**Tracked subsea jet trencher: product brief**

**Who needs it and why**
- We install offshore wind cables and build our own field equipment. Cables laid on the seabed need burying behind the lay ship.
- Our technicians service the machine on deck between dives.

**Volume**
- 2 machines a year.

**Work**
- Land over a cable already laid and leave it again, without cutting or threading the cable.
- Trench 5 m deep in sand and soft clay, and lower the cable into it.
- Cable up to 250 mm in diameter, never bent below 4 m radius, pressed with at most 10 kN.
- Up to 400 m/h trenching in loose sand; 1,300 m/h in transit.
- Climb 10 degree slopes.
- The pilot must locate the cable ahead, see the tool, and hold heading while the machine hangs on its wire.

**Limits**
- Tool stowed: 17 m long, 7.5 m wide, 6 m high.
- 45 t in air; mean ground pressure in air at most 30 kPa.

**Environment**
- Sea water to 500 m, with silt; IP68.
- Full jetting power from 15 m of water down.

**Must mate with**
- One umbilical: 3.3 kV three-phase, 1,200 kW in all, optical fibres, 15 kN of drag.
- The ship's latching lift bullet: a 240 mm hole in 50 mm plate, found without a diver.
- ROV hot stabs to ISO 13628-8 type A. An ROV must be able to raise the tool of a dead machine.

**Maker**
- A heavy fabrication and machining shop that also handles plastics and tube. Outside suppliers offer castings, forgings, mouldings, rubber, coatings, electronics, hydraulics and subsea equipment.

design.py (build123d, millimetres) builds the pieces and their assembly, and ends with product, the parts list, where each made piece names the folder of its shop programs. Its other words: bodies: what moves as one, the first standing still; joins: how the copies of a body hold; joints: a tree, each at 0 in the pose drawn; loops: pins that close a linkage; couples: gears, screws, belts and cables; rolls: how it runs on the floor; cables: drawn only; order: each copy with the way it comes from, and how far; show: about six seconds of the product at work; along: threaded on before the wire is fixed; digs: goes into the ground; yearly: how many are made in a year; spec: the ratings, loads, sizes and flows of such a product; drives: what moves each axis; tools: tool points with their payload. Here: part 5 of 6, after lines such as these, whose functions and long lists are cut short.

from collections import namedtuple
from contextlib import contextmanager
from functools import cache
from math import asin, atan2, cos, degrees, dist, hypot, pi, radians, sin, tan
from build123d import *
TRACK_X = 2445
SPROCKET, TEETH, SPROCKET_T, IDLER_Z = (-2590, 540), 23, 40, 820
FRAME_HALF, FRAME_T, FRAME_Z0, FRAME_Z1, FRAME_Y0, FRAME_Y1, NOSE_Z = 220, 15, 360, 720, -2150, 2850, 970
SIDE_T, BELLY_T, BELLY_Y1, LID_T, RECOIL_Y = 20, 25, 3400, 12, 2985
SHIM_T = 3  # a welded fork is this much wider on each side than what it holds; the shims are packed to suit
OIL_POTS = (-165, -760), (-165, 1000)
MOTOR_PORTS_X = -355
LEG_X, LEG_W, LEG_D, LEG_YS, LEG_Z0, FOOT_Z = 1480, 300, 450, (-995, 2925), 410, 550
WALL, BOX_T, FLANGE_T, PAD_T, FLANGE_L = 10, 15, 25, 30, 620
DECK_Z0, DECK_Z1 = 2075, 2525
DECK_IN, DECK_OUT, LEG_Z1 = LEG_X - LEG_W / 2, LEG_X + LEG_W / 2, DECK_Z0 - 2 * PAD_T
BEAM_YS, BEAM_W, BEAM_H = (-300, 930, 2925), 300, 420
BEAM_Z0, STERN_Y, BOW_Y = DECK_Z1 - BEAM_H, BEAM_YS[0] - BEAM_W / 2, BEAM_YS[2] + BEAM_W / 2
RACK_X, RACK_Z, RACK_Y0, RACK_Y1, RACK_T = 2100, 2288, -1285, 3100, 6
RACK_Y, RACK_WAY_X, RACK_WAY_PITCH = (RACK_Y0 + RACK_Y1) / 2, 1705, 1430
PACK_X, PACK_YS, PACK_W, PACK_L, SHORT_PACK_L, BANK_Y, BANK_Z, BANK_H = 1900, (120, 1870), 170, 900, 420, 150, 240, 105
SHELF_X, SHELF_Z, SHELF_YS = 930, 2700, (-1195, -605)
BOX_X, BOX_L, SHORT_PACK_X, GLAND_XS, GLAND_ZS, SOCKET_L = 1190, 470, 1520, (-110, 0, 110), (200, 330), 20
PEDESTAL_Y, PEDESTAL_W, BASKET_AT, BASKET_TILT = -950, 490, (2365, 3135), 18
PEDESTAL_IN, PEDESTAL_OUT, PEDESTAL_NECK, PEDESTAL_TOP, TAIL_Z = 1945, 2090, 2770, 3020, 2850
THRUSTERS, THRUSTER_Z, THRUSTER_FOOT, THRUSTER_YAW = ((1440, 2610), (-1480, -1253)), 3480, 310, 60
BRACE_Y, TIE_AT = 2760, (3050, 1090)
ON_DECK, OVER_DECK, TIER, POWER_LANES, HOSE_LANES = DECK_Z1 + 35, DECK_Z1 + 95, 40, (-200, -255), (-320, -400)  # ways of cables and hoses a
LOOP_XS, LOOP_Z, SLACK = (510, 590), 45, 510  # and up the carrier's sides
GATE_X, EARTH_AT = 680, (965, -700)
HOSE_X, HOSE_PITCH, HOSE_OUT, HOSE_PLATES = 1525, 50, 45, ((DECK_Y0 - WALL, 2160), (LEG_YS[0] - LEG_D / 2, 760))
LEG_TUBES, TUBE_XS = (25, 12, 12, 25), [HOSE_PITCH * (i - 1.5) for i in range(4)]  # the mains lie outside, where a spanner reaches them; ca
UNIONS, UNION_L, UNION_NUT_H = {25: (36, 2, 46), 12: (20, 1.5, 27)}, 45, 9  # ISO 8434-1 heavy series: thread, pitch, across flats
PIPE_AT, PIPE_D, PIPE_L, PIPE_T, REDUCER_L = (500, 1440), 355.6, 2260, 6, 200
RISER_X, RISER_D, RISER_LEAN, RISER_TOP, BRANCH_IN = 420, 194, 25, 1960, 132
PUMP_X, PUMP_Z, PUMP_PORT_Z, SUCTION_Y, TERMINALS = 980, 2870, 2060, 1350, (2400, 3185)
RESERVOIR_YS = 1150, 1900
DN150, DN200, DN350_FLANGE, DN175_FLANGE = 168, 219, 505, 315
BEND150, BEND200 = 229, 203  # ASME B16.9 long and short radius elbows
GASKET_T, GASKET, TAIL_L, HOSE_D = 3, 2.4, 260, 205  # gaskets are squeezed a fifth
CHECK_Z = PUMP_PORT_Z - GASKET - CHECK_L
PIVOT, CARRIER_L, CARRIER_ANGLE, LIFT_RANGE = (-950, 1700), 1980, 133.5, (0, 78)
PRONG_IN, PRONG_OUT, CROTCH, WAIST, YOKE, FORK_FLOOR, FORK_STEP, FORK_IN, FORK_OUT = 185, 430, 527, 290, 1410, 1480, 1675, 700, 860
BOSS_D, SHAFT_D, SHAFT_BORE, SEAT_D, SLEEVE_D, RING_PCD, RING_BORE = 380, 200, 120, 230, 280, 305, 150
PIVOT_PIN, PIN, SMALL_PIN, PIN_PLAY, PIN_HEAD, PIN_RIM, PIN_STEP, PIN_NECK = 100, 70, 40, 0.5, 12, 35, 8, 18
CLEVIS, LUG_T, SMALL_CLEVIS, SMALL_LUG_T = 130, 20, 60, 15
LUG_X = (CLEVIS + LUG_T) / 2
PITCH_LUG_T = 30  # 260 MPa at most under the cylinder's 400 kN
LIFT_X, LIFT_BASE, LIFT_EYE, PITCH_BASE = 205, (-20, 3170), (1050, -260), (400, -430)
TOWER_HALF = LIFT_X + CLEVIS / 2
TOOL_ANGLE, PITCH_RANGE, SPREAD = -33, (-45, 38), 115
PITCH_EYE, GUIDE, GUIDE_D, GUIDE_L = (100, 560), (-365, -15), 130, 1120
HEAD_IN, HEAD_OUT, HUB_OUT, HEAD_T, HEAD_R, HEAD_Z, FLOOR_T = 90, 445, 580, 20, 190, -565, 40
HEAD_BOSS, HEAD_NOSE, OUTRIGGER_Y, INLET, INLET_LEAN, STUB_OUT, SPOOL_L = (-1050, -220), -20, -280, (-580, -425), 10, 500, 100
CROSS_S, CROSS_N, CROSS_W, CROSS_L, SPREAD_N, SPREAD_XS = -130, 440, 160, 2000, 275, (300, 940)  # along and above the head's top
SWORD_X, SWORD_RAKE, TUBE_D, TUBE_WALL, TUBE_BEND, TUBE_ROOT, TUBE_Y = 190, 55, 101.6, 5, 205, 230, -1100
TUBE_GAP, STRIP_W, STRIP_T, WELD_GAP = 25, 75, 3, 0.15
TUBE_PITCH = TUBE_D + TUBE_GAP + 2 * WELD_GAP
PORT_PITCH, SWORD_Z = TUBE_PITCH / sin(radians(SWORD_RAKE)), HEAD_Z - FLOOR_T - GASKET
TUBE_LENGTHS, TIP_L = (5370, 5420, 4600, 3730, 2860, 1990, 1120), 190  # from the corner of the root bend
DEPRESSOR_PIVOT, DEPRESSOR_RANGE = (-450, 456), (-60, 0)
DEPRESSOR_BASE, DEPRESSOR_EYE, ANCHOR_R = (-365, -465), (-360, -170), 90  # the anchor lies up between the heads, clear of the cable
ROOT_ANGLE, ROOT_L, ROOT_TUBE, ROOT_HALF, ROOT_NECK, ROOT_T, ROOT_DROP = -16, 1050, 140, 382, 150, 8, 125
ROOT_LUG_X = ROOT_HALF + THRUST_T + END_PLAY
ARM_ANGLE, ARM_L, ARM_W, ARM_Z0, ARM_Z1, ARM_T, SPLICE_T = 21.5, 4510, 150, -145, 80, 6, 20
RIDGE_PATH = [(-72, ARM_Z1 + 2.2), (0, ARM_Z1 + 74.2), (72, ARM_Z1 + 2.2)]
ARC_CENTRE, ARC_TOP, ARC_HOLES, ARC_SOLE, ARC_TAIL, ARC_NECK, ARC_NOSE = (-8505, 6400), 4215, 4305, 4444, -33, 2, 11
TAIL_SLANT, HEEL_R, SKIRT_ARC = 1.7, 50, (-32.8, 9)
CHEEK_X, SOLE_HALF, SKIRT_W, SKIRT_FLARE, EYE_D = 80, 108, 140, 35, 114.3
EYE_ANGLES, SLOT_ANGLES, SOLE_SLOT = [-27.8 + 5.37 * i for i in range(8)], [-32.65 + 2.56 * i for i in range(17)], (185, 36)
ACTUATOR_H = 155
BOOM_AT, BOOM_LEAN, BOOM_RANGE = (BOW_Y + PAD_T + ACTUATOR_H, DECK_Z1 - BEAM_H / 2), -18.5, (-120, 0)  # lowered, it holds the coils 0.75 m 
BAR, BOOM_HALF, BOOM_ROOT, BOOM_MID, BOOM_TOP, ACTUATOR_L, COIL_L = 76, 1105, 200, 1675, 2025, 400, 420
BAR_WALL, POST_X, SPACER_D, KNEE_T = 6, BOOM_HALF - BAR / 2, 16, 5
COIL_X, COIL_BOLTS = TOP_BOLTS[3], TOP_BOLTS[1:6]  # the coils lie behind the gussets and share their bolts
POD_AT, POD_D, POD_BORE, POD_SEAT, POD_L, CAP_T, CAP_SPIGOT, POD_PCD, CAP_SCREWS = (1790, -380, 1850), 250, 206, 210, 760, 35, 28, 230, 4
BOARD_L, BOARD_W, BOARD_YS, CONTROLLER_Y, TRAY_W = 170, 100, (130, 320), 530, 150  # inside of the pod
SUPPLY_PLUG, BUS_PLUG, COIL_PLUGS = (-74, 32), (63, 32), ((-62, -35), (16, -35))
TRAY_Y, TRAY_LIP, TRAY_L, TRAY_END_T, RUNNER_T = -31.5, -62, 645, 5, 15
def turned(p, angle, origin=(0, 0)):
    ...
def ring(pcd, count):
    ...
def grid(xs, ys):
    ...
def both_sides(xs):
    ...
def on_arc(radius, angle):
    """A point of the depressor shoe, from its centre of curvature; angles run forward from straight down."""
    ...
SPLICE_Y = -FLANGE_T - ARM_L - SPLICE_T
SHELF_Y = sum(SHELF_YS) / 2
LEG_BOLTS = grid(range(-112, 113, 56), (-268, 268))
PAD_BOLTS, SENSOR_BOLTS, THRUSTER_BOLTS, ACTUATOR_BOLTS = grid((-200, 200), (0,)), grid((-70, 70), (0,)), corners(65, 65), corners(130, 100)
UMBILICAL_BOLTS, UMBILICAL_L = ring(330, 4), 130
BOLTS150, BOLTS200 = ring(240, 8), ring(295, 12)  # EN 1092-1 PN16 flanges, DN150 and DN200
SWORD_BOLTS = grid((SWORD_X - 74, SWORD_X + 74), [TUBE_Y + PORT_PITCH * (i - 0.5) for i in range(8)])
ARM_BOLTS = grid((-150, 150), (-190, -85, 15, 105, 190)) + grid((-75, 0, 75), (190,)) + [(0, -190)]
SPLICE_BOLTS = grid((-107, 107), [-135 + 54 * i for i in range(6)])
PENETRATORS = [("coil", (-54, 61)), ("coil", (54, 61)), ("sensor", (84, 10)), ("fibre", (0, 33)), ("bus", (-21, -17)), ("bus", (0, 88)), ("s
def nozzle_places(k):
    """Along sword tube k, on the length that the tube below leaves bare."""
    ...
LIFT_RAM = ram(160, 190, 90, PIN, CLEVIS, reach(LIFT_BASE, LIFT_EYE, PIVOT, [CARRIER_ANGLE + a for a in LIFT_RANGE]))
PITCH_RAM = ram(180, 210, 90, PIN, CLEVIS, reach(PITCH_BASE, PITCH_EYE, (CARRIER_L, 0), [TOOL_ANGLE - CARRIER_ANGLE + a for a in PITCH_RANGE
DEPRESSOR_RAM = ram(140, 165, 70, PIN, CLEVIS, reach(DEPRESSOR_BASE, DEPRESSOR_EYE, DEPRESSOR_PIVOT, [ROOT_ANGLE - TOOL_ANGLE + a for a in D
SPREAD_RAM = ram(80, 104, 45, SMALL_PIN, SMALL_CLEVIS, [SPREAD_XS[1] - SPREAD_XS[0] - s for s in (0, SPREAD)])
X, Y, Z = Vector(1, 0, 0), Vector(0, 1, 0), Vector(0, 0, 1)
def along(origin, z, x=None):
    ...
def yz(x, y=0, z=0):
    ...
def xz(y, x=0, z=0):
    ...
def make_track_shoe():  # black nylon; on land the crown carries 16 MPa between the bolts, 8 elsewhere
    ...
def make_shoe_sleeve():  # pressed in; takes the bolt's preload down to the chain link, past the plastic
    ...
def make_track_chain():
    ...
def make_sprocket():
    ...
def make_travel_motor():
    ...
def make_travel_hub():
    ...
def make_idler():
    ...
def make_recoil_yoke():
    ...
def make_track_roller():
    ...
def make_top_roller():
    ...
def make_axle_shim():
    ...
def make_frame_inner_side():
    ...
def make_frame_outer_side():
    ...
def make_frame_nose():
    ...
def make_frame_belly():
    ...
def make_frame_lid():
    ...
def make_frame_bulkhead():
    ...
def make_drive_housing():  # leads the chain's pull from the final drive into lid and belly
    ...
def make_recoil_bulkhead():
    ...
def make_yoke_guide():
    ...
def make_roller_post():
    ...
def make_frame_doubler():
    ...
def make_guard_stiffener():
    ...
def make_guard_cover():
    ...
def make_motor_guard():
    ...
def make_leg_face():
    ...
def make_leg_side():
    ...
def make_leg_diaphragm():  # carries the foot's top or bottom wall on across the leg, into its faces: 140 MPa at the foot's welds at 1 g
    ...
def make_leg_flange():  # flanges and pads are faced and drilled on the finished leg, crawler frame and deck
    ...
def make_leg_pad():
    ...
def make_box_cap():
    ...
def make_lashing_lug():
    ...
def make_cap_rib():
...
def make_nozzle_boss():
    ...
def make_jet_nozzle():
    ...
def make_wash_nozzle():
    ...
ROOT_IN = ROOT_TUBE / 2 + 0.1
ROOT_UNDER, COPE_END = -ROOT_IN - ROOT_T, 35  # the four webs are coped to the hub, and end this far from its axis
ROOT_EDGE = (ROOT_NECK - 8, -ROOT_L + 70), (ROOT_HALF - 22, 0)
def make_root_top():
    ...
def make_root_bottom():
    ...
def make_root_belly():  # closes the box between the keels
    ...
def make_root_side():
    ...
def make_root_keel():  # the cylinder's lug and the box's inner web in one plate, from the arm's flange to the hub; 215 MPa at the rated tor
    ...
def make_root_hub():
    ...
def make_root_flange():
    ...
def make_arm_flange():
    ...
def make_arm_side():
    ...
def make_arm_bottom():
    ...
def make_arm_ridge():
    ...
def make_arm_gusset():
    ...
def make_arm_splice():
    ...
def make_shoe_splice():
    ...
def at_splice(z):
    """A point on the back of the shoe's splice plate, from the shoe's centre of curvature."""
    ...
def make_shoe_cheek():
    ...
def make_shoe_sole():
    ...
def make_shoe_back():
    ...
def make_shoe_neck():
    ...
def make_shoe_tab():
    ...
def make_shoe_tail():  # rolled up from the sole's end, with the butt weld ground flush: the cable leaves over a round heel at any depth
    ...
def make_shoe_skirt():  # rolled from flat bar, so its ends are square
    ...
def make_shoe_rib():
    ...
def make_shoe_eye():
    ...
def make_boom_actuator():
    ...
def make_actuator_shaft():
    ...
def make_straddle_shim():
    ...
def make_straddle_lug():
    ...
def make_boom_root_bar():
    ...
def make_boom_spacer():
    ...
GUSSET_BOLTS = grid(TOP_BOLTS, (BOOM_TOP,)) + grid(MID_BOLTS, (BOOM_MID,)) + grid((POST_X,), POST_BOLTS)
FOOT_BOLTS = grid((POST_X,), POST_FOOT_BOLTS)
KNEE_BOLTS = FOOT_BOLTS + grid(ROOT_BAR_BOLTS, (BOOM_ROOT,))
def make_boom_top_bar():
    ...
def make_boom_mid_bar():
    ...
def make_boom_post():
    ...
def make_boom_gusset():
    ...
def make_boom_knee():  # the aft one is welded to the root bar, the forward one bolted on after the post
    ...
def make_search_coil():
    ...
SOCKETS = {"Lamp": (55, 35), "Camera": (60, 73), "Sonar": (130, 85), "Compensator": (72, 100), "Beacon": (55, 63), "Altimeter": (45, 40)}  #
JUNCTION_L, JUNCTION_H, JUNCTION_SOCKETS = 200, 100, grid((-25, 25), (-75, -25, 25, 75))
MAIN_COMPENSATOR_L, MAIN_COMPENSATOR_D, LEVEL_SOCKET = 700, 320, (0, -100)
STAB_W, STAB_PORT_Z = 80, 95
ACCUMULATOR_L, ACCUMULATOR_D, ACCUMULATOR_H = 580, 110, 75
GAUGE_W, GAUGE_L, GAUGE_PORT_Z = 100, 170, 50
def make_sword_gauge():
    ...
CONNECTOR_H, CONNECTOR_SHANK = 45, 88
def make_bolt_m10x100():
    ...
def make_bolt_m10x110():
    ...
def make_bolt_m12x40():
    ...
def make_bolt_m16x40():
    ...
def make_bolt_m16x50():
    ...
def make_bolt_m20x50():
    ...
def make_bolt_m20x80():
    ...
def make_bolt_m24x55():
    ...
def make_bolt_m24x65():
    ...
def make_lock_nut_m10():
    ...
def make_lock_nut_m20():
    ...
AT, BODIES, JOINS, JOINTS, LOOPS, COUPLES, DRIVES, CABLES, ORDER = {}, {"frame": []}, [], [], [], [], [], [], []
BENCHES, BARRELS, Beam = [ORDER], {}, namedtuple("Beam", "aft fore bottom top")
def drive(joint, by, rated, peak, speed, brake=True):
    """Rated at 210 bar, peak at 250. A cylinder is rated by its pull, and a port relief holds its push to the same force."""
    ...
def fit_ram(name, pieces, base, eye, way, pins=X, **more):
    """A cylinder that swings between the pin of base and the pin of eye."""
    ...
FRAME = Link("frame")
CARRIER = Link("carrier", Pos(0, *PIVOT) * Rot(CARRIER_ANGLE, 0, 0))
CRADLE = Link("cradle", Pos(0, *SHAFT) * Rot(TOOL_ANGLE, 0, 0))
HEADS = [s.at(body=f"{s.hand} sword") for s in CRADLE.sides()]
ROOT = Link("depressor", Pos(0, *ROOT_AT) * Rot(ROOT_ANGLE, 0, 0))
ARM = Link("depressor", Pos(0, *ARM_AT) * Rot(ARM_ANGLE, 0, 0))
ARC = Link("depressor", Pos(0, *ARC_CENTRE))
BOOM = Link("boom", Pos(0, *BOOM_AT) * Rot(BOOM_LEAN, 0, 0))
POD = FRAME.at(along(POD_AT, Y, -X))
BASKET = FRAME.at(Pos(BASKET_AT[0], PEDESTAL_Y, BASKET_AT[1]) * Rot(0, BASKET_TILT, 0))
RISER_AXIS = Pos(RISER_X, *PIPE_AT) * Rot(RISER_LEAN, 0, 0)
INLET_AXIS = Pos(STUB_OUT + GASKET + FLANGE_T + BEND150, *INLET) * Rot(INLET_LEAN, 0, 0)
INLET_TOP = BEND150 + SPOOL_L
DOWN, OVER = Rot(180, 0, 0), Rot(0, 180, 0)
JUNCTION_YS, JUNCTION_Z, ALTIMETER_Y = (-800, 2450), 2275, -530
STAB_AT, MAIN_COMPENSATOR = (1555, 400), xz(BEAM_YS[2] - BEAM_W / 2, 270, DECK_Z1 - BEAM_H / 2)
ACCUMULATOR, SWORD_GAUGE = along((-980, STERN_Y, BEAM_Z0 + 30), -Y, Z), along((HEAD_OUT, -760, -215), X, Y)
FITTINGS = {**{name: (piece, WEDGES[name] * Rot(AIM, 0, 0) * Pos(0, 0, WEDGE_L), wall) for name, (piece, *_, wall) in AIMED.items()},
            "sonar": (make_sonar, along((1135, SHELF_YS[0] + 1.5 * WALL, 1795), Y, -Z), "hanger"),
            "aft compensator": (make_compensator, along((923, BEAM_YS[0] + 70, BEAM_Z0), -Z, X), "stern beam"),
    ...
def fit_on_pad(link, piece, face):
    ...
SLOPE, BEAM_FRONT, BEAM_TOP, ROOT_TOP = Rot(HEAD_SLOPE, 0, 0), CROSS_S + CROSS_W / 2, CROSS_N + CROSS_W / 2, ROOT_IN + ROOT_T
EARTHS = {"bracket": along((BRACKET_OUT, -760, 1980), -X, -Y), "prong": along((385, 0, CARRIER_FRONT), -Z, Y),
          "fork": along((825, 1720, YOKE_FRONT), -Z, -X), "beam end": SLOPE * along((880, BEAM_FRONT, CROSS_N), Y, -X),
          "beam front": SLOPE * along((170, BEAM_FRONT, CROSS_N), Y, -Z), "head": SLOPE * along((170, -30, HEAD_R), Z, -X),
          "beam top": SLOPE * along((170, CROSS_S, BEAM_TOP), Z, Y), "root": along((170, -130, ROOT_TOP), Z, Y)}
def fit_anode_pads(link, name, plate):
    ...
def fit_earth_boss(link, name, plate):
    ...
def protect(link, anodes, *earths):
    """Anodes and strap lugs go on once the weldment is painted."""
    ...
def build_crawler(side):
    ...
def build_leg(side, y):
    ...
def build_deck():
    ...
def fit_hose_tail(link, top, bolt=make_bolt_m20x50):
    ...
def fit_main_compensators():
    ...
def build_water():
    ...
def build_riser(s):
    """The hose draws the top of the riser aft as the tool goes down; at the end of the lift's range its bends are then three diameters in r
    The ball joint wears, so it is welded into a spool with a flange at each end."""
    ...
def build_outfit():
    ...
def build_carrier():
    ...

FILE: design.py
def fit_lift_rams():
    for s, c in zip(FRAME.sides(), CARRIER.sides()):
        by = fit_ram(f"{s.hand} lift", (make_lift_barrel, make_lift_rod), s.at(Pos(LIFT_X, *LIFT_BASE)), c.at(Pos(LIFT_X, *LIFT_EYE)), [Z * 600 - Y * 400, Z * 2000], -X)
        s.pin(PIN, yz(TOWER_HALF + LUG_T, *LIFT_BASE))
        c.pin(PIN, yz(TOWER_HALF + LUG_T, *LIFT_EYE))
    drive("lift", by, 230000, 280000, 2)  # two cylinders on one valve pull 289 kN each on a lever of 0.45 m at least; one is named


def build_head(head):
    wide = (HEAD_IN + HEAD_OUT) / 2
    floor = head.put(make_starboard_head_floor if head.side > 0 else make_port_head_floor, Pos(0, 0, HEAD_Z - FLOOR_T / 2))
    inner = head.put(make_head_inner_side, yz(HEAD_IN + HEAD_T / 2), Z, weld=floor)
    stay = head.put(make_head_stay, Pos(0, 0, INLET[1] + 125), X, weld=inner)
    outer = head.put(make_head_outer_side, yz(HEAD_OUT - HEAD_T / 2), weld=[floor, stay])
    wrap = head.put(make_head_wrap, yz(wide), Z, weld=[floor, inner, outer])
    hub = head.put(make_hub_sleeve, yz((HEAD_IN + HUB_OUT) / 2), weld=[inner, outer])
    guide = head.put(make_guide_sleeve, yz(wide, *GUIDE), weld=[inner, outer])
    head.put(make_upper_sleeve, yz(HEAD_IN + UPPER_SLEEVE[2] / 2, *HEAD_BOSS), weld=[inner, outer])
    head.put(make_pin_tunnel, yz(wide, *DEPRESSOR_BASE), weld=[inner, outer])
    head.put(make_sleeve_collar, yz(HEAD_OUT + LUG_T / 2, *HEAD_BOSS), weld=outer)
    hood = head.put(make_hub_hood, yz((HEAD_OUT + HUB_OUT - HEAD_T) / 2), weld=[outer, floor])
    head.put(make_hub_cheek, yz(HUB_OUT - HEAD_T / 2), weld=[hood, floor, hub])
    stub = head.put(make_inlet_stub, yz(HEAD_OUT + INLET_STUB[2] / 2, *INLET), weld=outer)
    head.put(make_tapped_flange, yz(STUB_OUT - FLANGE_T / 2, *INLET) * Rot(0, 0, INLET_LEAN), weld=stub)
    head.at(SLOPE).put(make_spread_lug, [xz(y, SPREAD_XS[0], SPREAD_N) for y in SPREAD_LUGS], Z, weld=wrap)
    head.put(make_sensor_pad, SWORD_GAUGE * Pos(0, 0, LID_T / 2), None, 200, weld=outer)
    fit_anode_pads(head, "head", wrap)
    fit_earth_boss(head, "head", wrap)
    protect(head, None, "head")
    for e, hub_end, guide_end in ((-1, HEAD_IN, HEAD_IN), (1, HUB_OUT, HEAD_OUT)):
        head.put(make_shaft_bush, yz(hub_end - e * SHAFT_BUSH[2] / 2), X * e, glue=hub)
        head.put(make_guide_bush, yz(guide_end - e * GUIDE_BUSH[2] / 2, *GUIDE), X * e, glue=guide)


SPREAD_LUGS = [CROSS_S + e * (SMALL_CLEVIS + SMALL_LUG_T) / 2 for e in (-1, 1)]
LOCK, GUIDE_LOCK = Rot(-100, 0, 0), Pos(0, *GUIDE) * Rot(165, 0, 0)  # the bolts that lock cross shaft and guide bar in their hubs, near the neutral axis of each


def build_cradle():
    slope, straps = CRADLE.at(SLOPE), ("beam end", "beam front", "beam top")
    with CARRIER.aside("cradle and heads", Y, 1500):
        hub = CRADLE.put(make_cradle_hub, LOCK * yz(0))
        plates = [s.put(make_cradle_plate, yz(LUG_X), weld=hub) for s in CRADLE.sides()]
        CRADLE.put(make_guide_hub, GUIDE_LOCK * yz(0), weld=plates)
        CRADLE.put(make_anchor_fairing, yz(0), -Y - Z, 300, weld=plates)
        beam = slope.put(make_cross_beam, yz(0, CROSS_S, CROSS_N), X, 1700, weld=plates)
        for s, top in zip(CRADLE.sides(), slope.sides()):
            s.put(make_depressor_lug, yz(ROOT_LUG_X + LUG_T / 2), weld=beam)
            top.put(make_spread_lug, [xz(y, SPREAD_XS[1], SPREAD_N) * DOWN for y in SPREAD_LUGS], -Z, weld=beam)
            top.put(make_beam_end, yz((CROSS_L + WALL) / 2, CROSS_S + 25, CROSS_N), weld=beam)
            fit_anode_pads(s, "cradle", beam)
            for name in straps:
                fit_earth_boss(s, name, beam)
        for s in CRADLE.sides():
            protect(s, "cradle", *straps)
        CRADLE.put(make_guide_bar, GUIDE_LOCK * yz(0))
        CRADLE.put(make_bolt_m24x55, GUIDE_LOCK * along((0, GUIDE_HUB[0] / 2, 0), Y, X), None, 120)
        for head, top in zip(HEADS, slope.sides()):
            with top.aside(f"{head.hand} head", [X * 480, Z * -1200]):
                build_head(head)
            eye, base = (top.at(Pos(x, CROSS_S, SPREAD_N), body) for x, body in zip(SPREAD_XS, (head.body, top.body)))
            pins, dip = Vector(top.way(Y)) * -top.side, 13
            by = fit_ram(f"{head.hand} spread", (make_spread_barrel, make_spread_rod), base, eye, [X.rotate(Axis.Y, dip) * 125, Y * -800], pins,
                         turn={"at": eye.point(), "axis": list(-pins), "angle": dip})
            for end in (eye, base):
                end.pin(SMALL_PIN, xz(-SMALL_CLEVIS / 2 - SMALL_LUG_T))
            protect(head, "head")
            drive(CRADLE.joint(f"{head.hand} spacing", "slide", head, head.way(X), range=(0, SPREAD)), by, 72000, 86000, 20)  # only with the swords out of the soil
    shaft = CRADLE.put(make_cross_shaft, LOCK * yz(0), X, 2000)
    CRADLE.put(make_bolt_m24x65, LOCK * along((0, SLEEVE_D / 2, 0), Y, X), None, 120)
    for s in CRADLE.sides():
        s.put(make_thrust_washer, yz(CROSS_SHAFT[2] / 2), None, 200, glue=shaft)
    for s in CARRIER.sides():
        s.put(make_shaft_retainer, yz(FORK_OUT + LUG_T / 2, CARRIER_L))
        s.bolt(make_bolt_m12x40, yz(FORK_OUT + LUG_T, CARRIER_L), ring(RING_PCD, 12))
    by = fit_ram("pitch", (make_pitch_barrel, make_pitch_rod), CARRIER.at(Pos(0, *PITCH_BASE)), CRADLE.at(Pos(0, *PITCH_EYE)), [Z * -400, (Y - Z) * 1500])
    drive(CARRIER.joint("pitch", "hinge", CRADLE, range=PITCH_RANGE), by, 168000, 200000, 2)  # 400 kN on a lever of 0.42 m at least
    CARRIER.pin(PIN, yz(CLEVIS / 2 + PITCH_LUG_T, *PITCH_BASE), make_pitch_pin)
    CRADLE.pin(PIN, yz(LUG_X + LUG_T / 2, *PITCH_EYE))


BLADE = yz(SWORD_X, TUBE_Y, SWORD_Z - TUBE_ROOT) * Rot(0, 0, 180 + SWORD_RAKE)

def build_sword(head):
    tubes = (make_sword_tube_a, make_sword_tube_b, make_sword_tube_c, make_sword_tube_d, make_sword_tube_e, make_sword_tube_f, make_sword_tube_g)
    if head.side < 0:
        tubes = (make_sword_tube_a, make_port_sword_tube_b, make_port_sword_tube_c, make_port_sword_tube_d, make_port_sword_tube_e, make_port_sword_tube_f, make_port_sword_tube_g)
    strips = (make_sword_strip_a, make_sword_strip_b, make_sword_strip_c, make_sword_strip_d, make_sword_strip_e, make_sword_strip_f)
    fit_on_pad(head, make_sword_gauge, SWORD_GAUGE)
    head.put(make_sword_gasket, Pos(0, 0, SWORD_Z + GASKET / 2), X)
    with head.aside(head.body, [Z * -10, X * 800, Y * -2500]):
        flange, blade = head.put(make_sword_flange, Pos(0, 0, SWORD_Z - FLANGE_T / 2)), head.at(BLADE)
        tube, feeds, jets = blade.put(tubes[0], weld=flange), [], []
        blade.put(make_wash_nozzle, along((*TIP_END, 0), (*turned((1, 0), -SWORD_RAKE), 0)), weld=tube)
        blade.put(make_lifting_tab, [Pos(x, -TUBE_D / 2 - 0.05) * DOWN for x in (220, 3000, TUBE_LENGTHS[0] - 175)], -Y, weld=tube)
        for k in range(1, 7):
            row = blade.at(Pos(-TUBE_SHIFT * k, TUBE_PITCH * k))
            pair = row.put(strips[k - 1], [yz((STRIP_START + TUBE_LENGTHS[k]) / 2, -TUBE_PITCH / 2, z) for z in (-STRIP_OUT, STRIP_OUT)], Y, weld=tube)
            tube = head.put(tubes[k], BLADE * Pos(-TUBE_SHIFT * k, TUBE_PITCH * k), Y, weld=[flange, *pair])
            feeds.append(tube)
            row.put(make_tube_cap, along((TUBE_LENGTHS[k] + 3, 0, 0), X, -Z), Y, weld=tube)
            row.put(make_nozzle_boss, [along((x, TUBE_D / 2, 0), Y) for x in nozzle_places(k)], weld=tube)
            jets += [along((x - TUBE_SHIFT * k, TUBE_PITCH * k + TUBE_D / 2 + NOZZLE_BOSS[3], 0), Y) for x in nozzle_places(k)]
        for e in (-1, 1):
            blade.put(make_sword_cheek, Pos(0, 0, e * (TUBE_D + STRIP_T) / 2), Z * e, weld=[flange, *feeds])
        blade.put(make_jet_nozzle, jets, None, 100)
    head.bolt(make_bolt_m16x50, Pos(0, 0, SWORD_Z - FLANGE_T) * DOWN, [(x, -y) for x, y in SWORD_BOLTS])
    inlet, port = head.at(INLET_AXIS), yz(STUB_OUT, *INLET) * Rot(0, 0, INLET_LEAN)
    head.put(make_hose_gasket, port * Pos(0, 0, GASKET / 2))
    with head.aside(f"{head.hand} inlet", X):
        flange = head.put(make_elbow_flange, port * Pos(0, 0, GASKET + FLANGE_T / 2))
        bend = inlet.put(make_inlet_elbow, along((-BEND150, 0, 0), X, Z), weld=flange)
        spool = inlet.put(make_inlet_spool, Pos(0, 0, BEND150 + SPOOL_L / 2), weld=bend)
        inlet.put(make_inlet_collar, Pos(0, 0, BEND150 + FRAME_T / 2), weld=spool)
        inlet.put(make_elbow_flange, Pos(0, 0, INLET_TOP + FLANGE_T / 2), weld=spool)
    head.bolt_singly(make_bolt_m20x50, port * Pos(0, 0, GASKET + FLANGE_T), BOLTS150, 55)
    fit_hose_tail(inlet, INLET_TOP, make_bolt_m20x80)
    inlet.bolt_singly(make_lock_nut_m20, Pos(0, 0, INLET_TOP) * DOWN, BOLTS150, 35)


def build_depressor():
    base, eye = CRADLE.at(Pos(0, *DEPRESSOR_BASE)), ROOT.at(Pos(0, *DEPRESSOR_EYE))
    by = fit_ram("depressor", (make_depressor_barrel, make_depressor_rod), base, eye, Y.rotate(Axis.X, 120), travel=1200)
    base.pin(PIN, yz(LUG_X + LUG_T / 2), travel=800)
    with FRAME.aside("depressor root", Z):
        hub = ROOT.put(make_root_hub, yz(0))
        top = ROOT.put(make_root_top, Pos(0, 0, ROOT_IN + ROOT_T / 2), weld=hub)
        keels = [s.put(make_root_keel, yz(LUG_X), -Y, 1200, weld=[hub, top]) for s in ROOT.sides()]
        run = Vector(*ROOT_EDGE[1]) - Vector(*ROOT_EDGE[0])
        sides = [s.put(make_root_side, along((*ROOT_EDGE[0], 0), run.cross(Z), run), X, 500, weld=[hub, top]) for s in ROOT.sides()]
        flange = ARM.put(make_root_flange, xz(FLANGE_T / 2), weld=[top, *keels])
        ROOT.put(make_root_belly, Pos(0, 0, ROOT_UNDER + ROOT_T / 2), Y - Z, 500, weld=[hub, flange, *keels])
        for s, keel, side in zip(ROOT.sides(), keels, sides):
            s.put(make_root_bottom, Pos(0, 0, ROOT_UNDER + ROOT_T / 2), X, 500, weld=[hub, flange, keel, side])
            fit_anode_pads(s, "root", top)
            fit_earth_boss(s, "root", top)
        for s in ROOT.sides():
            s.put(make_root_bush, yz(ROOT_HALF), glue=hub)
            protect(s, "root", "root")
    CRADLE.pin(PIN, yz(ROOT_LUG_X + LUG_T, *DEPRESSOR_PIVOT), make_root_pin, 900)
    drive(CRADLE.joint("depressor", "hinge", ROOT, range=DEPRESSOR_RANGE), by, 71000, 84000, 2)  # 242 kN on a lever of 0.297 m at least; the load pin eases it to 10 kN on the cable
    eye.pin(PIN, yz(LUG_X + LUG_T / 2), make_load_pin)
    beam = ARM.at(Pos(0, -FLANGE_T, 0))
    with ARM.aside("depressor arm", -Y):
        bottom = beam.put(make_arm_bottom, Pos(0, 0, ARM_Z0 + ARM_T / 2))
        sides = [s.put(make_arm_side, yz((ARM_W - ARM_T) / 2), weld=bottom) for s in beam.sides()]
        shell = [bottom, *sides, beam.put(make_arm_ridge, xz(-ARM_L / 2), Z, weld=sides)]
        flange = beam.put(make_arm_flange, xz(FLANGE_T / 2), Y, weld=shell)
        beam.put(make_arm_splice, xz(-ARM_L - SPLICE_T / 2), weld=shell)
        for s, side in zip(beam.sides(), sides):
            s.put(make_arm_gusset, [along((ARM_W / 2, 0, z), -Z, Y) for z in (-132, -35, 60)], X, weld=[side, flange])
            s.put(make_arm_gusset, yz(37.5, 0, RIDGE_PATH[1][1] - 28), Z, weld=[shell[3], flange])
    beam.bolt(make_bolt_m20x50, xz(0), ARM_BOLTS, 300)
    with ARM.aside("depressor shoe", -Y):
        sole = ARC.put(make_shoe_sole, yz(0))
        cheeks = [s.put(make_shoe_cheek, yz(CHEEK_X - ARM_T / 2), Z, weld=sole) for s in ARC.sides()]
        ARC.put(make_shoe_eye, [yz(0, *on_arc(ARC_HOLES, a)) for a in EYE_ANGLES], weld=cheeks)
        ARC.put(make_shoe_back, yz(0), Z, weld=cheeks)
        a, b = (Vector(0, *q) for q in (at_splice(138), on_arc(ARC_TOP + 7, ARC_NECK)))
        neck = ARC.put(make_shoe_neck, along((a + b) / 2, X.cross(a - b), a - b), weld=cheeks)
        ARC.put(make_shoe_tab, along((a + b) / 2, X, a - b) * Pos((a - b).length / 2 - 90, ARM_T / 2), Z, weld=neck)
        ARC.put(make_shoe_tail, yz(0), Z * 0.5 - Y, 400, weld=[sole, *cheeks])
        ARM.put(make_shoe_splice, xz(SPLICE_Y - SPLICE_T / 2), Y, weld=cheeks)
        for s, cheek in zip(ARC.sides(), cheeks):
            skirt = s.put(make_shoe_skirt, yz(0) * Rot(0, 0, sum(SKIRT_ARC) / 2), weld=sole)
            s.put(make_shoe_rib, [Rot((a + b) / 2, 0, 0) * along((0, 0, 0), -Y, -Z) for a, b in zip(EYE_ANGLES, EYE_ANGLES[1:])], X, weld=[cheek, sole, skirt])
    ARM.bolt_singly(make_bolt_m16x40, xz(SPLICE_Y - SPLICE_T), SPLICE_BOLTS)


def build_boom():
    hinge = FRAME.at(along((0, *BOOM_AT), Y, X))
    drive(FRAME.joint("detector", "hinge", BOOM, range=BOOM_RANGE), hinge.step([hinge.copy(make_boom_actuator), BOOM.copy(make_actuator_shaft)]), 3000, 3600, 5)
    hinge.bolt(make_bolt_m16x40, Pos(0, 0, 20 - ACTUATOR_H), ACTUATOR_BOLTS, 300)
    coil_bolts = grid(COIL_BOLTS, (BOOM_TOP,))
    nutted = [q for q in GUSSET_BOLTS if q not in coil_bolts]
    with BOOM.aside("detector boom", Z):
        root = BOOM.put(make_boom_root_bar, yz(0, 0, BOOM_ROOT), Z)
        for s in BOOM.sides():
            s.put(make_straddle_lug, yz((ACTUATOR_L + LUG_T) / 2 + SHIM_T), -Z, weld=root)
            s.put(make_boom_knee, xz(-(BAR + KNEE_T) / 2), -Y, weld=root)
        for s in BOOM.sides():
            with s.aside(f"{s.hand} boom post", Y):
                s.put(make_boom_post, along((POST_X, 0, (BOOM_TOP + BOOM_ROOT) / 2), Z, Y))
                s.bolt(make_boom_spacer, xz(-BAR_WALL / 2), FOOT_BOLTS)
            s.put(make_boom_knee, xz((BAR + KNEE_T) / 2), Y)
            s.bolt(make_bolt_m10x100, xz(-BAR / 2 - KNEE_T), KNEE_BOLTS)
        BOOM.put(make_boom_mid_bar, yz(0, 0, BOOM_MID), Z)
        BOOM.put(make_boom_top_bar, yz(0, 0, BOOM_TOP), Z)
        for s in BOOM.sides():
            s.bolt(make_boom_spacer, xz(-BAR_WALL / 2), GUSSET_BOLTS)
            s.put(make_boom_gusset, xz(-(BAR + WALL) / 2))
            s.bolt(make_bolt_m10x100, xz(-BAR / 2 - WALL), nutted)
            for y, bolts in ((BAR / 2, nutted), (BAR / 2 + KNEE_T, KNEE_BOLTS)):
                s.bolt(make_lock_nut_m10, xz(y) * DOWN, [(x, -z) for x, z in bolts])
            s.put(make_search_coil, along((COIL_X, BAR / 2, BOOM_TOP), Y, X))
            s.bolt(make_bolt_m10x110, xz(-BAR / 2 - WALL), coil_bolts)
    for s in BOOM.sides():
        s.put(make_straddle_shim, yz((ACTUATOR_L + SHIM_T) / 2), Y, 200)
        s.bolt(make_bolt_m12x40, yz(ACTUATOR_L / 2 + SHIM_T + LUG_T), ring(100, 4))


def build():
    """All welds are arc welds: MAG on steel, TIG on stainless, with 309LMo wire where the two meet."""
    for s in FRAME.sides():
        with s.aside(f"{s.hand} crawler", X):
            build_crawler(s)
    bow_legs = [[build_leg(s, y) for y in LEG_YS][1] for s in FRAME.sides()]
    with FRAME.aside("deck", Z):
        build_deck()
    for s in FRAME.sides():
        for y in LEG_YS:
            s.bolt(make_bolt_m24x55, Pos(LEG_X, y, LEG_Z1) * DOWN, LEG_BOLTS, 90)
    tie = FRAME.put(make_tie_bar, yz(0, *TIE_AT), Y, weld=bow_legs)  # fitted between the legs once these are bolted up
    FRAME.put(make_portal_brace, xz(BRACE_Y), -Y, weld=bow_legs)
    FRAME.put(make_tie_disc, [xz(TIE_AT[0] - (TIE_BAR[0] + LID_T) / 2 - 0.05, x, TIE_AT[1]) for x in both_sides([430, 1075])], -Z, weld=tie)
    fit_main_compensators()
    build_water()
    build_outfit()
    build_carrier()
    build_cradle()
    fit_lift_rams()
    build_depressor()
    for s, head in zip(FRAME.sides(), HEADS):
        build_sword(head)
        build_riser(s)
    build_boom()
    run_water()
    run_power()
    run_straps()
    run_oil()
    run_sensors()
    wire_pod()


# ================================================================ hoses and cables
HOSE, BLUE_HOSE, LEAD, EARTH_WIRE = "black rubber", "#4a5fb4 rubber", "#2a2c30 rubber", "#8fb32a plastic"
RAM_LINES, RAM_LINE_PITCH, LEAD_D, TRUNK_D, FEEDBACK_D, POWER_D = (22, 12, 22), 25, 12, 22, 16, 45  # two hoses, and the stroke sensor's lead between them
MAINS, MAIN_PITCH, PACK_LINES, PORT_GAP = (50, 50), 90, (TRUNK_D, FEEDBACK_D, LEAD_D), 40  # where they end, lines lie far enough apart for their ferrules and a spanner
PACK_IN, PACK_ENDS, SHORT_PACK_OUT = PACK_X - PACK_W / 2, [y + e * PACK_L / 2 for y in PACK_YS for e in (-1, 1)], SHORT_PACK_X + PACK_W / 2
BOX_FRONT, UNDER_DECK = SHELF_Y + BOX_L / 2 + SOCKET_L, DECK_Z0 - 120
STARBOARD, PORT = FRAME.sides()


def cable(d, finish, through):
    CABLES.append({"d": d, "finish": finish, "through": [[body, [round(v, 1) for v in at], [round(v, 4) for v in way]] for body, at, way in through]})


def mitred(across, leg, mitre):
    """A unit step square to leg, carried along it into the plane that halves a corner."""
    step = (across - leg * across.dot(leg)).normalized()
    return step - leg * (step.dot(mitre) / leg.dot(mitre))


def lay(finish, sizes, *corners, pitch=0):
    """Lines of these diameters side by side, pitch apart and fanned out at their ends; each corner is rounded as widely as its legs allow, up to 8 diameters."""
    sizes = sizes if isinstance(sizes, tuple) else (sizes,)
    legs = [(b[1] - a[1]).normalized() for a, b in zip(corners, corners[1:])]
    across, mitres = X, []
    for (_, _, given), before, after in zip(corners, legs[:1] + legs, legs + legs[-1:]):
        across = mitred(across, before, before + after) if mitres and pitch else across
        if given:
            wanted = mitred(given, after, before + after)
            across = -wanted if wanted.dot(across) < 0 else wanted
        mitres.append(across)
    pitches = [pitch if 1 < i < len(corners) - 2 else max(pitch, PORT_GAP) for i in range(len(corners))]
    for k, d in enumerate(sizes):
        points = [at + mitre * (apart * (k - (len(sizes) - 1) / 2)) for (_, at, _), mitre, apart in zip(corners, mitres, pitches)]
        runs = [b - a for a, b in zip(points, points[1:])]
        ways = [run.normalized() for run in runs]
        turns = [0, *(tan(radians(a.get_angle(b)) / 2) for a, b in zip(ways, ways[1:])), 0]
        room = [min(8 * max(sizes), 0.95 * run.length / max(a + b, 0.001)) for run, a, b in zip(runs, turns, turns[1:])]
        through = [(corners[0][0], points[0], ways[0])]
        for i in range(1, len(runs)):
            body, cut = corners[i][0], min(room[i - 1], room[i]) * turns[i]
            through += [(body, points[i] - ways[i - 1] * cut, ways[i - 1])] * (body == through[-1][0]) + [(body, points[i] + ways[i] * cut, ways[i])]
        cable(d, finish, through + [(corners[-1][0], points[-1], ways[-1])])


def run_water():
    """The two arched hoses, DN150 and 4.25 m long; both lean a little to port."""
    tail = FLANGE_T + GASKET + TAIL_L
    for s, head, crown, fall in zip(FRAME.sides(), HEADS, (375, 615), (610, 700)):
        riser, arch, inlet = s.at(RISER_AXIS, f"{s.hand} riser"), s.at(body=head.body), head.at(INLET_AXIS)
        stations = [(riser, (0, 0, RISER_TOP + tail), (crown - RISER_X, 0, 1200)), (s.at(body=riser.body), (crown, -1990, 5135), (0.12, -1, 0)),
                    (arch, (fall, -2570, 4500), (0.14, -0.27, -1)), (inlet, (0, 0, INLET_TOP + tail), -Z)]
        cable(HOSE_D, "#2b2b30 rubber", [(link.body, link.point(*at), link.way(way)) for link, at, way in stations])


def pod_plug(k, out):
    """The first two corners of the cable on the pod's connector k."""
    return [POD(*PENETRATORS[k][1], POD_L / 2 + CAP_T + CONNECTOR_H + z) for z in (0, out)]


def up_to_pack(side, lane):
    """The last corners of a line that rises through the middle of the rack to the aft valve pack; lanes -1, 0 and 1."""
    x, y, z = PACK_X + PORT_GAP * lane, RACK_Y + 26 * lane, 2370
    return [side(RACK_WAY_X, y, 2100 - 20 * lane), side(RACK_WAY_X, y, z), side(x, y - 100, z), side(x, PACK_ENDS[1], z)]


def run_power():
    y, z = TERMINALS
    glands, (level, upper), (near, far), way_y = [BOX_X + x for x in GLAND_XS], [SHELF_Z + h for h in GLAND_ZS], POWER_LANES, RACK_Y - RACK_WAY_PITCH
    s, p = STARBOARD, PORT
    # 3.3 kV: the umbilical's tail, then the three motors and the transformer
    lay(HOSE, 60, BASKET(0, 0, -UMBILICAL_L), BASKET(0, 0, -300), s(1990, PEDESTAL_Y, TAIL_Z), s(1740, PEDESTAL_Y, 3070), s(1740, -400, 3050), s(glands[1], -400, upper), s(glands[1], BOX_FRONT, upper))
    to_pump = [[side(1400, 150, ON_DECK), side(1400, 1250, ON_DECK), side(1330, 1600, z), side(PUMP_X, 2100, z), side(PUMP_X, y, z)] for side in (s, p)]
    lay(HOSE, POWER_D, s(glands[2], BOX_FRONT, level), s(glands[2], -350, level), *to_pump[0])
    lay(HOSE, POWER_D, s(glands[1], BOX_FRONT, level), s(glands[1], near, level), s(900, near, ON_DECK), p(1150, near, ON_DECK), *to_pump[1])
    lay(HOSE, POWER_D, s(glands[0], BOX_FRONT, upper), s(glands[0], -200, upper), s(1460, 350, ON_DECK + 60), s(1460, 950, ON_DECK), s(1330, 1300, z), s(0, 1800, z), s(0, y, z))
    lay(BLUE_HOSE, POWER_D, *[side(*q) for side in (s, p) for q in ((glands[0], BOX_FRONT, level), (glands[0], far, level), (840, far, ON_DECK))[::side.side]])
    # earth: from each high-voltage box to a bolt of its own in the frame; the motors have theirs in their cables
    for side in (s, p):
        lug = side.at(Pos(*EARTH_AT, SHELF_Z))
        lay(EARTH_WIRE, 10, lug(0, -50, 8), lug(0, -130, 8), lug(0, -130, 150), lug(BOX_X - 175 - EARTH_AT[0], -130, 150))
    # fibres and 24 V to the pod
    lay(LEAD, 16, *pod_plug(3, 110), s(1665, 190, 2180), s(1665, -100, 2180), s(RACK_WAY_X, way_y, 2180), s(RACK_WAY_X, way_y, upper), s(glands[2], way_y, upper),
        s(glands[2], BOX_FRONT, upper))
    crossing = lambda k, lane: [*pod_plug(k, 150 + lane), s(1150 - lane, 230 + lane, UNDER_DECK - 130), s(1000 - lane, lane - 125, 2060), p(1150, lane - 125, 2060)]
    lay(BLUE_HOSE, 28, *crossing(7, 0), p(RACK_WAY_X, -125, UNDER_DECK + 40), p(RACK_WAY_X, way_y, 2100), p(RACK_WAY_X, way_y, level), p(glands[2], way_y, level), p(glands[2], BOX_FRONT, level))
    # coil and feedback looms from the pod to the valve packs, and sensor trunks to the junction boxes
    for side, coils, feedback, sensors in ((s, pod_plug(0, 500), pod_plug(4, 560), [*pod_plug(2, 100), s(1250, 180, UNDER_DECK + 40)]),
                                           (p, [*crossing(1, 105), p(RACK_WAY_X, 330, UNDER_DECK + 40)], [*crossing(5, 70), p(RACK_WAY_X, 250, UNDER_DECK - 10)],
                                            [*crossing(6, 35)[:-1], p(1000, -90, 2060), p(1250, -90, UNDER_DECK)])):
        lay(BLUE_HOSE, TRUNK_D, *coils, *up_to_pack(side, -1))
        lay(LEAD, FEEDBACK_D, *feedback, *up_to_pack(side, 0))
        lay(LEAD, TRUNK_D, *sensors, side(1250, JUNCTION_YS[0], UNDER_DECK), side(1250, JUNCTION_YS[0], JUNCTION_Z - JUNCTION_L / 2))
        lay(LEAD, TRUNK_D, *[side(1290, y, z) for y, e in zip(JUNCTION_YS, (1, -1)) for z in (JUNCTION_Z - JUNCTION_L / 2, UNDER_DECK)[::e]])


def run_straps():
    """Bonding straps, 16 mm2, across the lift's, the pitch's and the depressor's hinge and to each head"""
    for s, carrier, cradle, head, root in zip(FRAME.sides(), CARRIER.sides(), CRADLE.sides(), HEADS, ROOT.sides()):
        for (a, first), bight, (b, last) in (((s, "bracket"), [s(210, -850, 1910)], (carrier, "prong")), ((carrier, "fork"), [carrier(930, 1600, -560)], (cradle, "beam end")),
                                             ((head, "head"), [], (cradle, "beam front")), ((cradle, "beam top"), [root(330, 60, 260)], (root, "root"))):
            start, end = ([link.at(EARTHS[name])(0, y, LUG_T + z) for y, z in ((-50, 8), (-110, 14))] for link, name in ((a, first), (b, last)))
            lay(LEAD, 10, *start, *bight, *end[::-1])


def ram_port(name, sizes, out):
    """The last two corners of the lines to a cylinder's valve block."""
    return [BARRELS[name](0, sizes["outer"] / 2 + 30 + y, sizes["neck"] + 75) for y in (out, 0)]

def run_oil():
    motor_x, motor_y = TRACK_X + MOTOR_PORTS_X, SPROCKET[0] + 128
    (top_y, top_z), (low_y, low_z) = ((y - HOSE_OUT, z) for y, z in HOSE_PLATES)
    for s, c in zip(FRAME.sides(), CARRIER.sides()):
        # pressure and return from the power unit and on from pack to pack; beside them coil loom, feedback loom and compensating oil
        lay(HOSE, MAINS, s(500, 1730, 2560, Y), s(PACK_IN, 1730, 2560), pitch=MAIN_PITCH)
        for lines, pitch, z, aft_z, aft_y in ((MAINS, MAIN_PITCH, 2480, 2450, -760), (PACK_LINES, PORT_GAP, 2580, 2360, -850)):
            lay(HOSE, lines, s(PACK_X, PACK_ENDS[2], z, X), s(PACK_X, PACK_ENDS[1], z), pitch=pitch)
            lay(BLUE_HOSE, lines, s(PACK_X, PACK_ENDS[0], aft_z, X), s(1850, aft_y, aft_z), s(1850, aft_y, 2890), s(SHORT_PACK_OUT, aft_y, 2890), pitch=pitch)
        # the hot stab's oil enters the pack behind its spools: lift and pitch to starboard, the depressor to port
        (x, y), z = STAB_AT, DECK_Z1 + LID_T + STAB_PORT_Z
        lay(HOSE, (TRUNK_D, TRUNK_D), s(x + STAB_W / 2, y, z, Z), s(PACK_IN, y, z), pitch=60)
        # travel motor: two mains, case drain and brake; hose, steel tube down the leg, hose; then its speed sensor
        hoses, over, under = tuple(tube + 7 for tube in LEG_TUBES), WALL / 2 + UNION_L, WALL / 2 - UNION_L
        lay(HOSE, hoses, s(HOSE_X, top_y, top_z + over, X), s(HOSE_X, top_y, 2320, X), s(1450, -1550, 2612, Y), s(1095, -1470, 2612, X), s(1095, -1000, 2612), s(1790, -1000, 2612),
            s(1790, -1000, 2830), s(SHORT_PACK_OUT, -1000, 2830), pitch=HOSE_PITCH)
        lay("stainless steel", LEG_TUBES, s(HOSE_X, top_y, top_z + under, X), s(HOSE_X, top_y, 1990), s(HOSE_X, low_y, 1850), s(HOSE_X, low_y, low_z + over), pitch=HOSE_PITCH)
        lay(HOSE, hoses, s(HOSE_X, low_y, low_z + under, X), s(HOSE_X, low_y, 470), s(1720, -1420, 290), s(motor_x, -1620, 560, X), s(motor_x, motor_y, 560), pitch=HOSE_PITCH)
        lay(LEAD, LEAD_D, s(SHORT_PACK_OUT, -1060, 2920), s(1680, -1060, 2920), s(1670, -1340, 2750), s(1655, -1340, 1980), s(1640, -1240, 1200), s(1640, -1240, 700), s(motor_x, -1400, 500),
            s(motor_x, motor_y, 500))
        # track tensioner, down the bow leg
        lay(HOSE, TRUNK_D, s(1940, PACK_ENDS[3], 2480), s(1940, 2750, 2480), s(RACK_WAY_X, 2750, 2420), *[s(RACK_WAY_X, RACK_Y + RACK_WAY_PITCH, z) for z in (2420, 2150)], s(1645, 2880, 1950),
            s(1645, 2880, IDLER_Z), s(TRACK_X - 330, 2800, IDLER_Z), s(TRACK_X, 2750, IDLER_Z), s(TRACK_X, RECOIL_Y, IDLER_Z))
        # compensating oil for the final drive
        (pot_x, aft), (_, fore), z = *OIL_POTS, FRAME_Z1 + LID_T + 40
        lay(HOSE, LEAD_D, s(TRACK_X + pot_x, fore - 55, z), s(TRACK_X + pot_x, aft + 55, z))
        lay(HOSE, LEAD_D, s(TRACK_X + pot_x, aft - 55, z), s(TRACK_X + pot_x, -1900, z), s(motor_x, -2200, z), s(motor_x, SPROCKET[0], z), s(motor_x, SPROCKET[0], SPROCKET[1] + 120))
        # each coil's lead loops down into its pack
        for y in PACK_YS:
            bank = s.at(Pos(PACK_X + PACK_W / 2, y + BANK_Y, RACK_Z + LUG_T + BANK_Z))
            for z, out, entry in ((102, 200, -205), (-34, 160, -170)):
                lay(LEAD, (10,) * 5, bank(BANK_H, 0, z, Y), bank(out, 0, z), bank(out, 0, entry), bank(0, 0, entry), pitch=70)
        # the tool's lines cross the stern beam, hang in a loop at the pivot, climb the carrier, and hang in a second loop before the cradle
        inner, outer = ([s(PACK_IN, -260, z, Y), s(1650, -260, z), s(1400, HOSE_LANES[1], z), s(365, HOSE_LANES[1], z), s(365, -790 - x, z, X), s(x, -910 - x, 2380, X), c(x, 130, -115, X),
                         c(x, 130, LOOP_Z), c(x, 1100, LOOP_Z), c(x, 1050, -SLACK)] for x, z in zip(LOOP_XS, (OVER_DECK, OVER_DECK + TIER)))
        spread, height, along_it = BARRELS[f"{s.hand} spread"], SPREAD_RAM["outer"] / 2 + 14, SPREAD_RAM["neck"] + 75
        lay(HOSE, RAM_LINES, *outer, c(775, 1400, -SLACK), c(775, 1540, -190), *[spread(-s.side * x, height, along_it, Z) for x in (540, 35)], pitch=RAM_LINE_PITCH)
        if s.side > 0:
            ends = [BARRELS["pitch"](0, PITCH_RAM["outer"] / 2 + y, z, X) for y, z in ((45, 560), (15, PITCH_RAM["neck"] + 130))]
            lay(HOSE, RAM_LINES, *inner[:-1], c(LOOP_XS[0], 1250, -170), c(400, 1300, -680), c(0, 1300, -680), *ends, pitch=RAM_LINE_PITCH)
        else:
            lay(HOSE, RAM_LINES, *inner, c(480, 1400, -SLACK), c(300, 1560, -190), c(0, 1600, -100), c(0, 1650, 250), CRADLE(0, -20, -290), *ram_port("depressor", DEPRESSOR_RAM, 120), pitch=RAM_LINE_PITCH)
        z = OVER_DECK + TIER * (s.side > 0)
        lay(BLUE_HOSE, RAM_LINES, FRAME(PACK_IN, -130, z, Y), FRAME(1630, -130, z), FRAME(1380, HOSE_LANES[0], z), s(LIFT_X, HOSE_LANES[0], z), *ram_port(f"{s.hand} lift", LIFT_RAM, 260), pitch=RAM_LINE_PITCH)
    # the accumulator hangs on the depressor's station
    end = FRAME.at(ACCUMULATOR * Pos(0, 0, LID_T + ACCUMULATOR_H))
    lay(HOSE, 16, *[end(x, ACCUMULATOR_L / 2 - 30, 0) for x in (ACCUMULATOR_D / 2, 415)], PORT(1560, -470, 2550), PORT(1680, -290, 2550), PORT(PACK_IN, -290, 2550))
    # a spare pair for a forward tool runs down the starboard bow leg, and is parked on the portal brace
    for k, loop in enumerate((((400, 835), (40, 920), (-150, 990), (-290, 840), (-210, 640), (-110, 780)), ((400, 795), (140, 770), (-60, 900)))):
        x, port, way, y = RACK_WAY_X + 18 - 36 * k, 2150 - 50 * k, RACK_Y + RACK_WAY_PITCH - 22, 2612 + 45 * k
        lay(HOSE, 28, FRAME(PACK_IN, port, 2460), FRAME(x, port, 2460), FRAME(x, way, 2460), FRAME(x, way, 2100 + 80 * k), FRAME(1665, y, 1500 + 200 * k), FRAME(1665, y, 980 - 40 * k),
            *[FRAME(a, y, b) for a, b in loop], FRAME(loop[-1][0], y, 1100), FRAME(loop[-1][0], BRACE_Y - LUG_T / 2, 1100))
    # thrusters: two mains and the case drain
    bow, stern = (FRAME.at(Pos(*at, THRUSTER_Z) * Rot(0, 0, THRUSTER_YAW - 90)) for at in THRUSTERS)
    lay(HOSE, (28, LEAD_D, 28), bow(-200, 0, -70, X), bow(-200, 0, -330), bow(-110, 110, -880), FRAME(1750, 3100, 2560), FRAME(2130, 2950, 2480), FRAME(PACK_X, 2600, 2640),
        FRAME(PACK_X, PACK_ENDS[3], 2640), pitch=32)
    lay(HOSE, (28, LEAD_D, 28), stern(-200, 0, -70, X), stern(-200, 0, -280), PORT(2040, -1150, 2640), PORT(2040, -700, 2640), PORT(PACK_X, -500, 2640), PORT(PACK_X, PACK_ENDS[0], 2640), pitch=32)
    lay(HOSE, RAM_LINES, PORT(PACK_X, PACK_ENDS[3], 2570, X), PORT(PACK_X, 2800, 2570), PORT(1400, 3190, 2570), PORT(40, 3160, 2600), PORT(40, 3160, BOOM_AT[1] + 45, X),
        pitch=RAM_LINE_PITCH)


def run_sensors():
    # the load pin shares the sensor bus of the starboard spacing cylinder
    y, z = DEPRESSOR_EYE
    socket = [BARRELS["starboard spread"](x, SPREAD_RAM["outer"] / 2 + 14, SPREAD_RAM["neck"] + 100) for x in (150, 35)]
    lay(LEAD, 16, ROOT(LUG_X + LUG_T / 2 + PIN_NECK, y, z), ROOT(330, y, z), ROOT(230, -880, -40), ROOT(210, -820, 110), ROOT(450, -40, 105), *socket)
    # so does each sword's gauge, on its own side; a sensing line joins it to the inlet
    for head in HEADS:
        gauge, bus = head.at(SWORD_GAUGE * Pos(0, 0, LID_T + GAUGE_PORT_Z)), BARRELS[f"{head.hand} spread"]
        lay(LEAD, LEAD_D, *[gauge(0, GAUGE_L / 2 + y, 0) for y in (SOCKET_L, 230)], head(HUB_OUT - 20, -480, 260),
            *[bus(head.side * x, SPREAD_RAM["outer"] / 2 + 14, SPREAD_RAM["neck"] + 55) for x in (150, 35)])
        lay("stainless steel", 8, *[gauge(0, -GAUGE_L / 2 - y, -40) for y in (0, 70)], head(HEAD_OUT + 15, *turned((-DN150 / 2, 0), -17, INLET)))
    for s, boom in zip(FRAME.sides(), BOOM.sides()):
        def lead(name, box, socket, x, *corners):
            """From a socket of a junction box inboard to x, and on to the socket of the fitting."""
            y, z = turned(JUNCTION_SOCKETS[socket], 0, (JUNCTION_YS[box], JUNCTION_Z))
            if name in FITTINGS:
                piece, face, _ = FITTINGS[name]
                out, up = SOCKETS[piece.title]
                corners += tuple(s.at(face)(0, out + more, LID_T + up) for more in (70, 0))
            lay(LEAD, LEAD_D, s(DECK_IN - LID_T - JUNCTION_H, y, z), s(x, y, z), *corners)

        lead("sonar", 0, 1, 935)
        lead("tool camera", 0, 2, 1060, s(1060, -1200, 2355), s(1040, -1480, 2355), s(1280, -1520, 2300))
        lead("stern lamp", 0, 3, 1110, s(1100, -1150, 2405), s(1100, -1260, 2410), s(1150, -1400, 2520))
        lead("altimeter", 0, 4, 1150, s(1150, -760, 2000), s(1150, ALTIMETER_Y, 2000))
        lead("aft compensator", 0, 5, 1100, s(1050, -750, UNDER_DECK))
        lead("mast camera", 0, 7, 1090, s(1090, -560, 2378), s(1090, -560, 2620), s(1415, -570, 2800), s(1415, -570, 3500), s(1440, -790, 3500))
        lead("middle compensator", 1, 1, 1150, s(1230, 2250, 2150), s(1275, 1400, 2150), s(1255, 1220, 2030))
        lead("bow camera", 1, 2, 525, s(525, 3140, 2300), s(420, 3260, 2270))
        lead("beacon", 1, 3, 1150, s(1230, 2340, 2600))
        lead("bow compensator", 1, 5, 1150, s(1150, 2550, 2000))
        lead("bow lamp", 1, 6, 1110, s(1110, 3140, 2300), s(920, 3220, 2285))
        lead("search coil", 1, 7, 550, s(550, BOW_Y - BEAM_W - 50, BOOM_AT[1]), s(550, *BOOM_AT), boom(POST_X, 0, 0), boom(POST_X, 70, 150), boom(POST_X, 70, BOOM_TOP), boom(COIL_X + COIL_L / 2, 70, BOOM_TOP))
        main, gauge = s.at(MAIN_COMPENSATOR * Pos(0, 0, LUG_T + MAIN_COMPENSATOR_L)), s.at(Pos(PUMP_X, PIPE_AT[0], CHECK_Z) * Pos(GAUGE_AT))
        lead("main compensator", 1, 4, 700, s(600, 1950, 2190), main(*LEVEL_SOCKET, 110), main(*LEVEL_SOCKET, SOCKET_L))
        lead("jet pressure", 1, 0, 1170, s(1200, 2250, 2120), s(1215, 1300, 2120), s(1150, 1110, 2105), s(1080, 1050, 2030), gauge(0, 100, 0), gauge(0, 0, 0))
        # compensating oil for the reservoir; for the high-voltage box; for the valve packs and both junction boxes; for the pump's motor
        lay(BLUE_HOSE, 40, main(0, 0, 0), main(0, 0, main.point()[1] - RESERVOIR_YS[1]))
        lay(BLUE_HOSE, LEAD_D, s(871, -230, 2020), s(800, -230, 2020), s(800, -630, 2020), s(820, -630, 2250), s(845, -520, 2500), s(880, -520, 3000), s(1050, -520, 3000), s(1050, BOX_FRONT - SOCKET_L, 3000))
        lay(BLUE_HOSE, LEAD_D, s(1252, 1000, 1880), s(RACK_WAY_X, 1000, 1880), *up_to_pack(s, 1))
        for e, y in zip((-1, 1), JUNCTION_YS):
            lay(BLUE_HOSE, LEAD_D, s(1200, 1000 + 52 * e, 2030), s(1200, 1000 + 110 * e, 2030), s(1312, 1000 + 250 * e, 2030), s(1312, 1000 + 450 * e, 1918), s(1312, y - 130 * e, 1918),
                s(1280, y - 130 * e, JUNCTION_Z - 60), s(1280, y - 52.5 * e, JUNCTION_Z - 60))
        lay(BLUE_HOSE, LEAD_D, s(1098, 2995, 2020), s(PUMP_X, 2995, 2020), s(PUMP_X, 2650, 2020), s(PUMP_X, 2650, PUMP_Z - 270))


def wire_pod():
    """24 V and coil looms to the boards; 24 V, feedback looms, sensor trunks and fibres to the controller; RS-485 from the controller to both boards."""
    cap = POD.at(Pos(0, 0, POD_L / 2 - CAP_SPIGOT))
    top, tail = TRAY_Y + 10.5, CAP_T + CAP_SPIGOT - CONNECTOR_SHANK

    def wire(finish, d, k, dx, lane, at, height=top, dy=0):
        x, y = turned((dx, dy), 0, PENETRATORS[k][1])
        lay(finish, d, cap(x, y, tail), cap(x, y, tail - 12), cap(-at[1], lane, -at[0]), cap(-at[1], height, -at[0]))

    for n, (y, k) in enumerate(zip(BOARD_YS, (0, 1))):
        for pin, finish in enumerate(("red plastic", "black plastic")):
            wire(finish, 3, 7, 4 * pin - 6 + 8 * n, 15 + 10 * n + 4 * pin, (y + SUPPLY_PLUG[0] + 5.08 * pin, SUPPLY_PLUG[1]))
        for m, plug in enumerate(COIL_PLUGS):
            wire("grey plastic", 6, k, 8 * m - 4, 30 + 14 * n + 7 * m, (y + plug[0] + 4.5 * 5.08, plug[1]))
        end = CONTROLLER_Y - 78
        lay("purple plastic", 4, cap(-BUS_PLUG[1], top, -y - BUS_PLUG[0]), cap(-BUS_PLUG[1], 42 - 6 * n, -y - BUS_PLUG[0]), cap(-BUS_PLUG[1], 42 - 6 * n, -end))
    for k, lane, across in ((2, 82, -10), (3, 72, -45), (4, 72, 45), (5, 72, 25), (6, 72, 5), (7, 82, -28)):
        wire("grey plastic", 8 if k == 7 else 6, k, 0, lane, (CONTROLLER_Y - 60, across), top + 68.4, 5 * (k == 7))


if __name__ == "__main__":
    build()
    assembly = Compound(children=[
        *[place * make_track_shoe() for place in AT[make_track_shoe]],  # Track shoe
        *[place * make_shoe_sleeve() for place in AT[make_shoe_sleeve]],  # Shoe sleeve
        *[place * make_track_chain() for place in AT[make_track_chain]],  # Track chain
        *[place * make_sprocket() for place in AT[make_sprocket]],  # Sprocket
        *[place * make_travel_motor() for place in AT[make_travel_motor]],  # Travel motor
        *[place * make_travel_hub() for place in AT[make_travel_hub]],  # Travel hub
        *[place * make_idler() for place in AT[make_idler]],  # Idler
        *[place * make_recoil_yoke() for place in AT[make_recoil_yoke]],  # Recoil yoke
        *[place * make_track_roller() for place in AT[make_track_roller]],  # Track roller
        *[place * make_top_roller() for place in AT[make_top_roller]],  # Top roller
        *[place * make_axle_shim() for place in AT[make_axle_shim]],  # Axle shim
        *[place * make_frame_inner_side() for place in AT[make_frame_inner_side]],  # Frame inner side
        *[place * make_frame_outer_side() for place in AT[make_frame_outer_side]],  # Frame outer side
        *[place * make_frame_nose() for place in AT[make_frame_nose]],  # Frame nose
        *[place * make_frame_belly() for place in AT[make_frame_belly]],  # Frame belly
        *[place * make_frame_lid() for place in AT[make_frame_lid]],  # Frame lid
        *[place * make_frame_bulkhead() for place in AT[make_frame_bulkhead]],  # Frame bulkhead
        *[place * make_drive_housing() for place in AT[make_drive_housing]],  # Drive housing
        *[place * make_recoil_bulkhead() for place in AT[make_recoil_bulkhead]],  # Recoil bulkhead
        *[place * make_yoke_guide() for place in AT[make_yoke_guide]],  # Yoke guide
        *[place * make_roller_post() for place in AT[make_roller_post]],  # Roller post
        *[place * make_frame_doubler() for place in AT[make_frame_doubler]],  # Frame doubler
        *[place * make_guard_stiffener() for place in AT[make_guard_stiffener]],  # Guard stiffener
        *[place * make_guard_cover() for place in AT[make_guard_cover]],  # Guard cover
        *[place * make_motor_guard() for place in AT[make_motor_guard]],  # Motor guard
        *[place * make_leg_face() for place in AT[make_leg_face]],  # Leg face
        *[place * make_leg_side() for place in AT[make_leg_side]],  # Leg side
        *[place * make_leg_diaphragm() for place in AT[make_leg_diaphragm]],  # Leg diaphragm
        *[place * make_leg_flange() for place in AT[make_leg_flange]],  # Leg flange
        *[place * make_leg_pad() for place in AT[make_leg_pad]],  # Leg pad
        *[place * make_box_cap() for place in AT[make_box_cap]],  # Box cap
        *[place * make_lashing_lug() for place in AT[make_lashing_lug]],  # Lashing lug
        *[place * make_cap_rib() for place in AT[make_cap_rib]],  # Cap rib
        *[place * make_beam_ring() for place in AT[make_beam_ring]],  # Beam ring
        *[place * make_hose_plate() for place in AT[make_hose_plate]],  # Hose plate
        *[place * make_main_union() for place in AT[make_main_union]],  # Main union
        *[place * make_main_union_nut() for place in AT[make_main_union_nut]],  # Main union nut
        *[place * make_drain_union() for place in AT[make_drain_union]],  # Drain union
        *[place * make_drain_union_nut() for place in AT[make_drain_union_nut]],  # Drain union nut
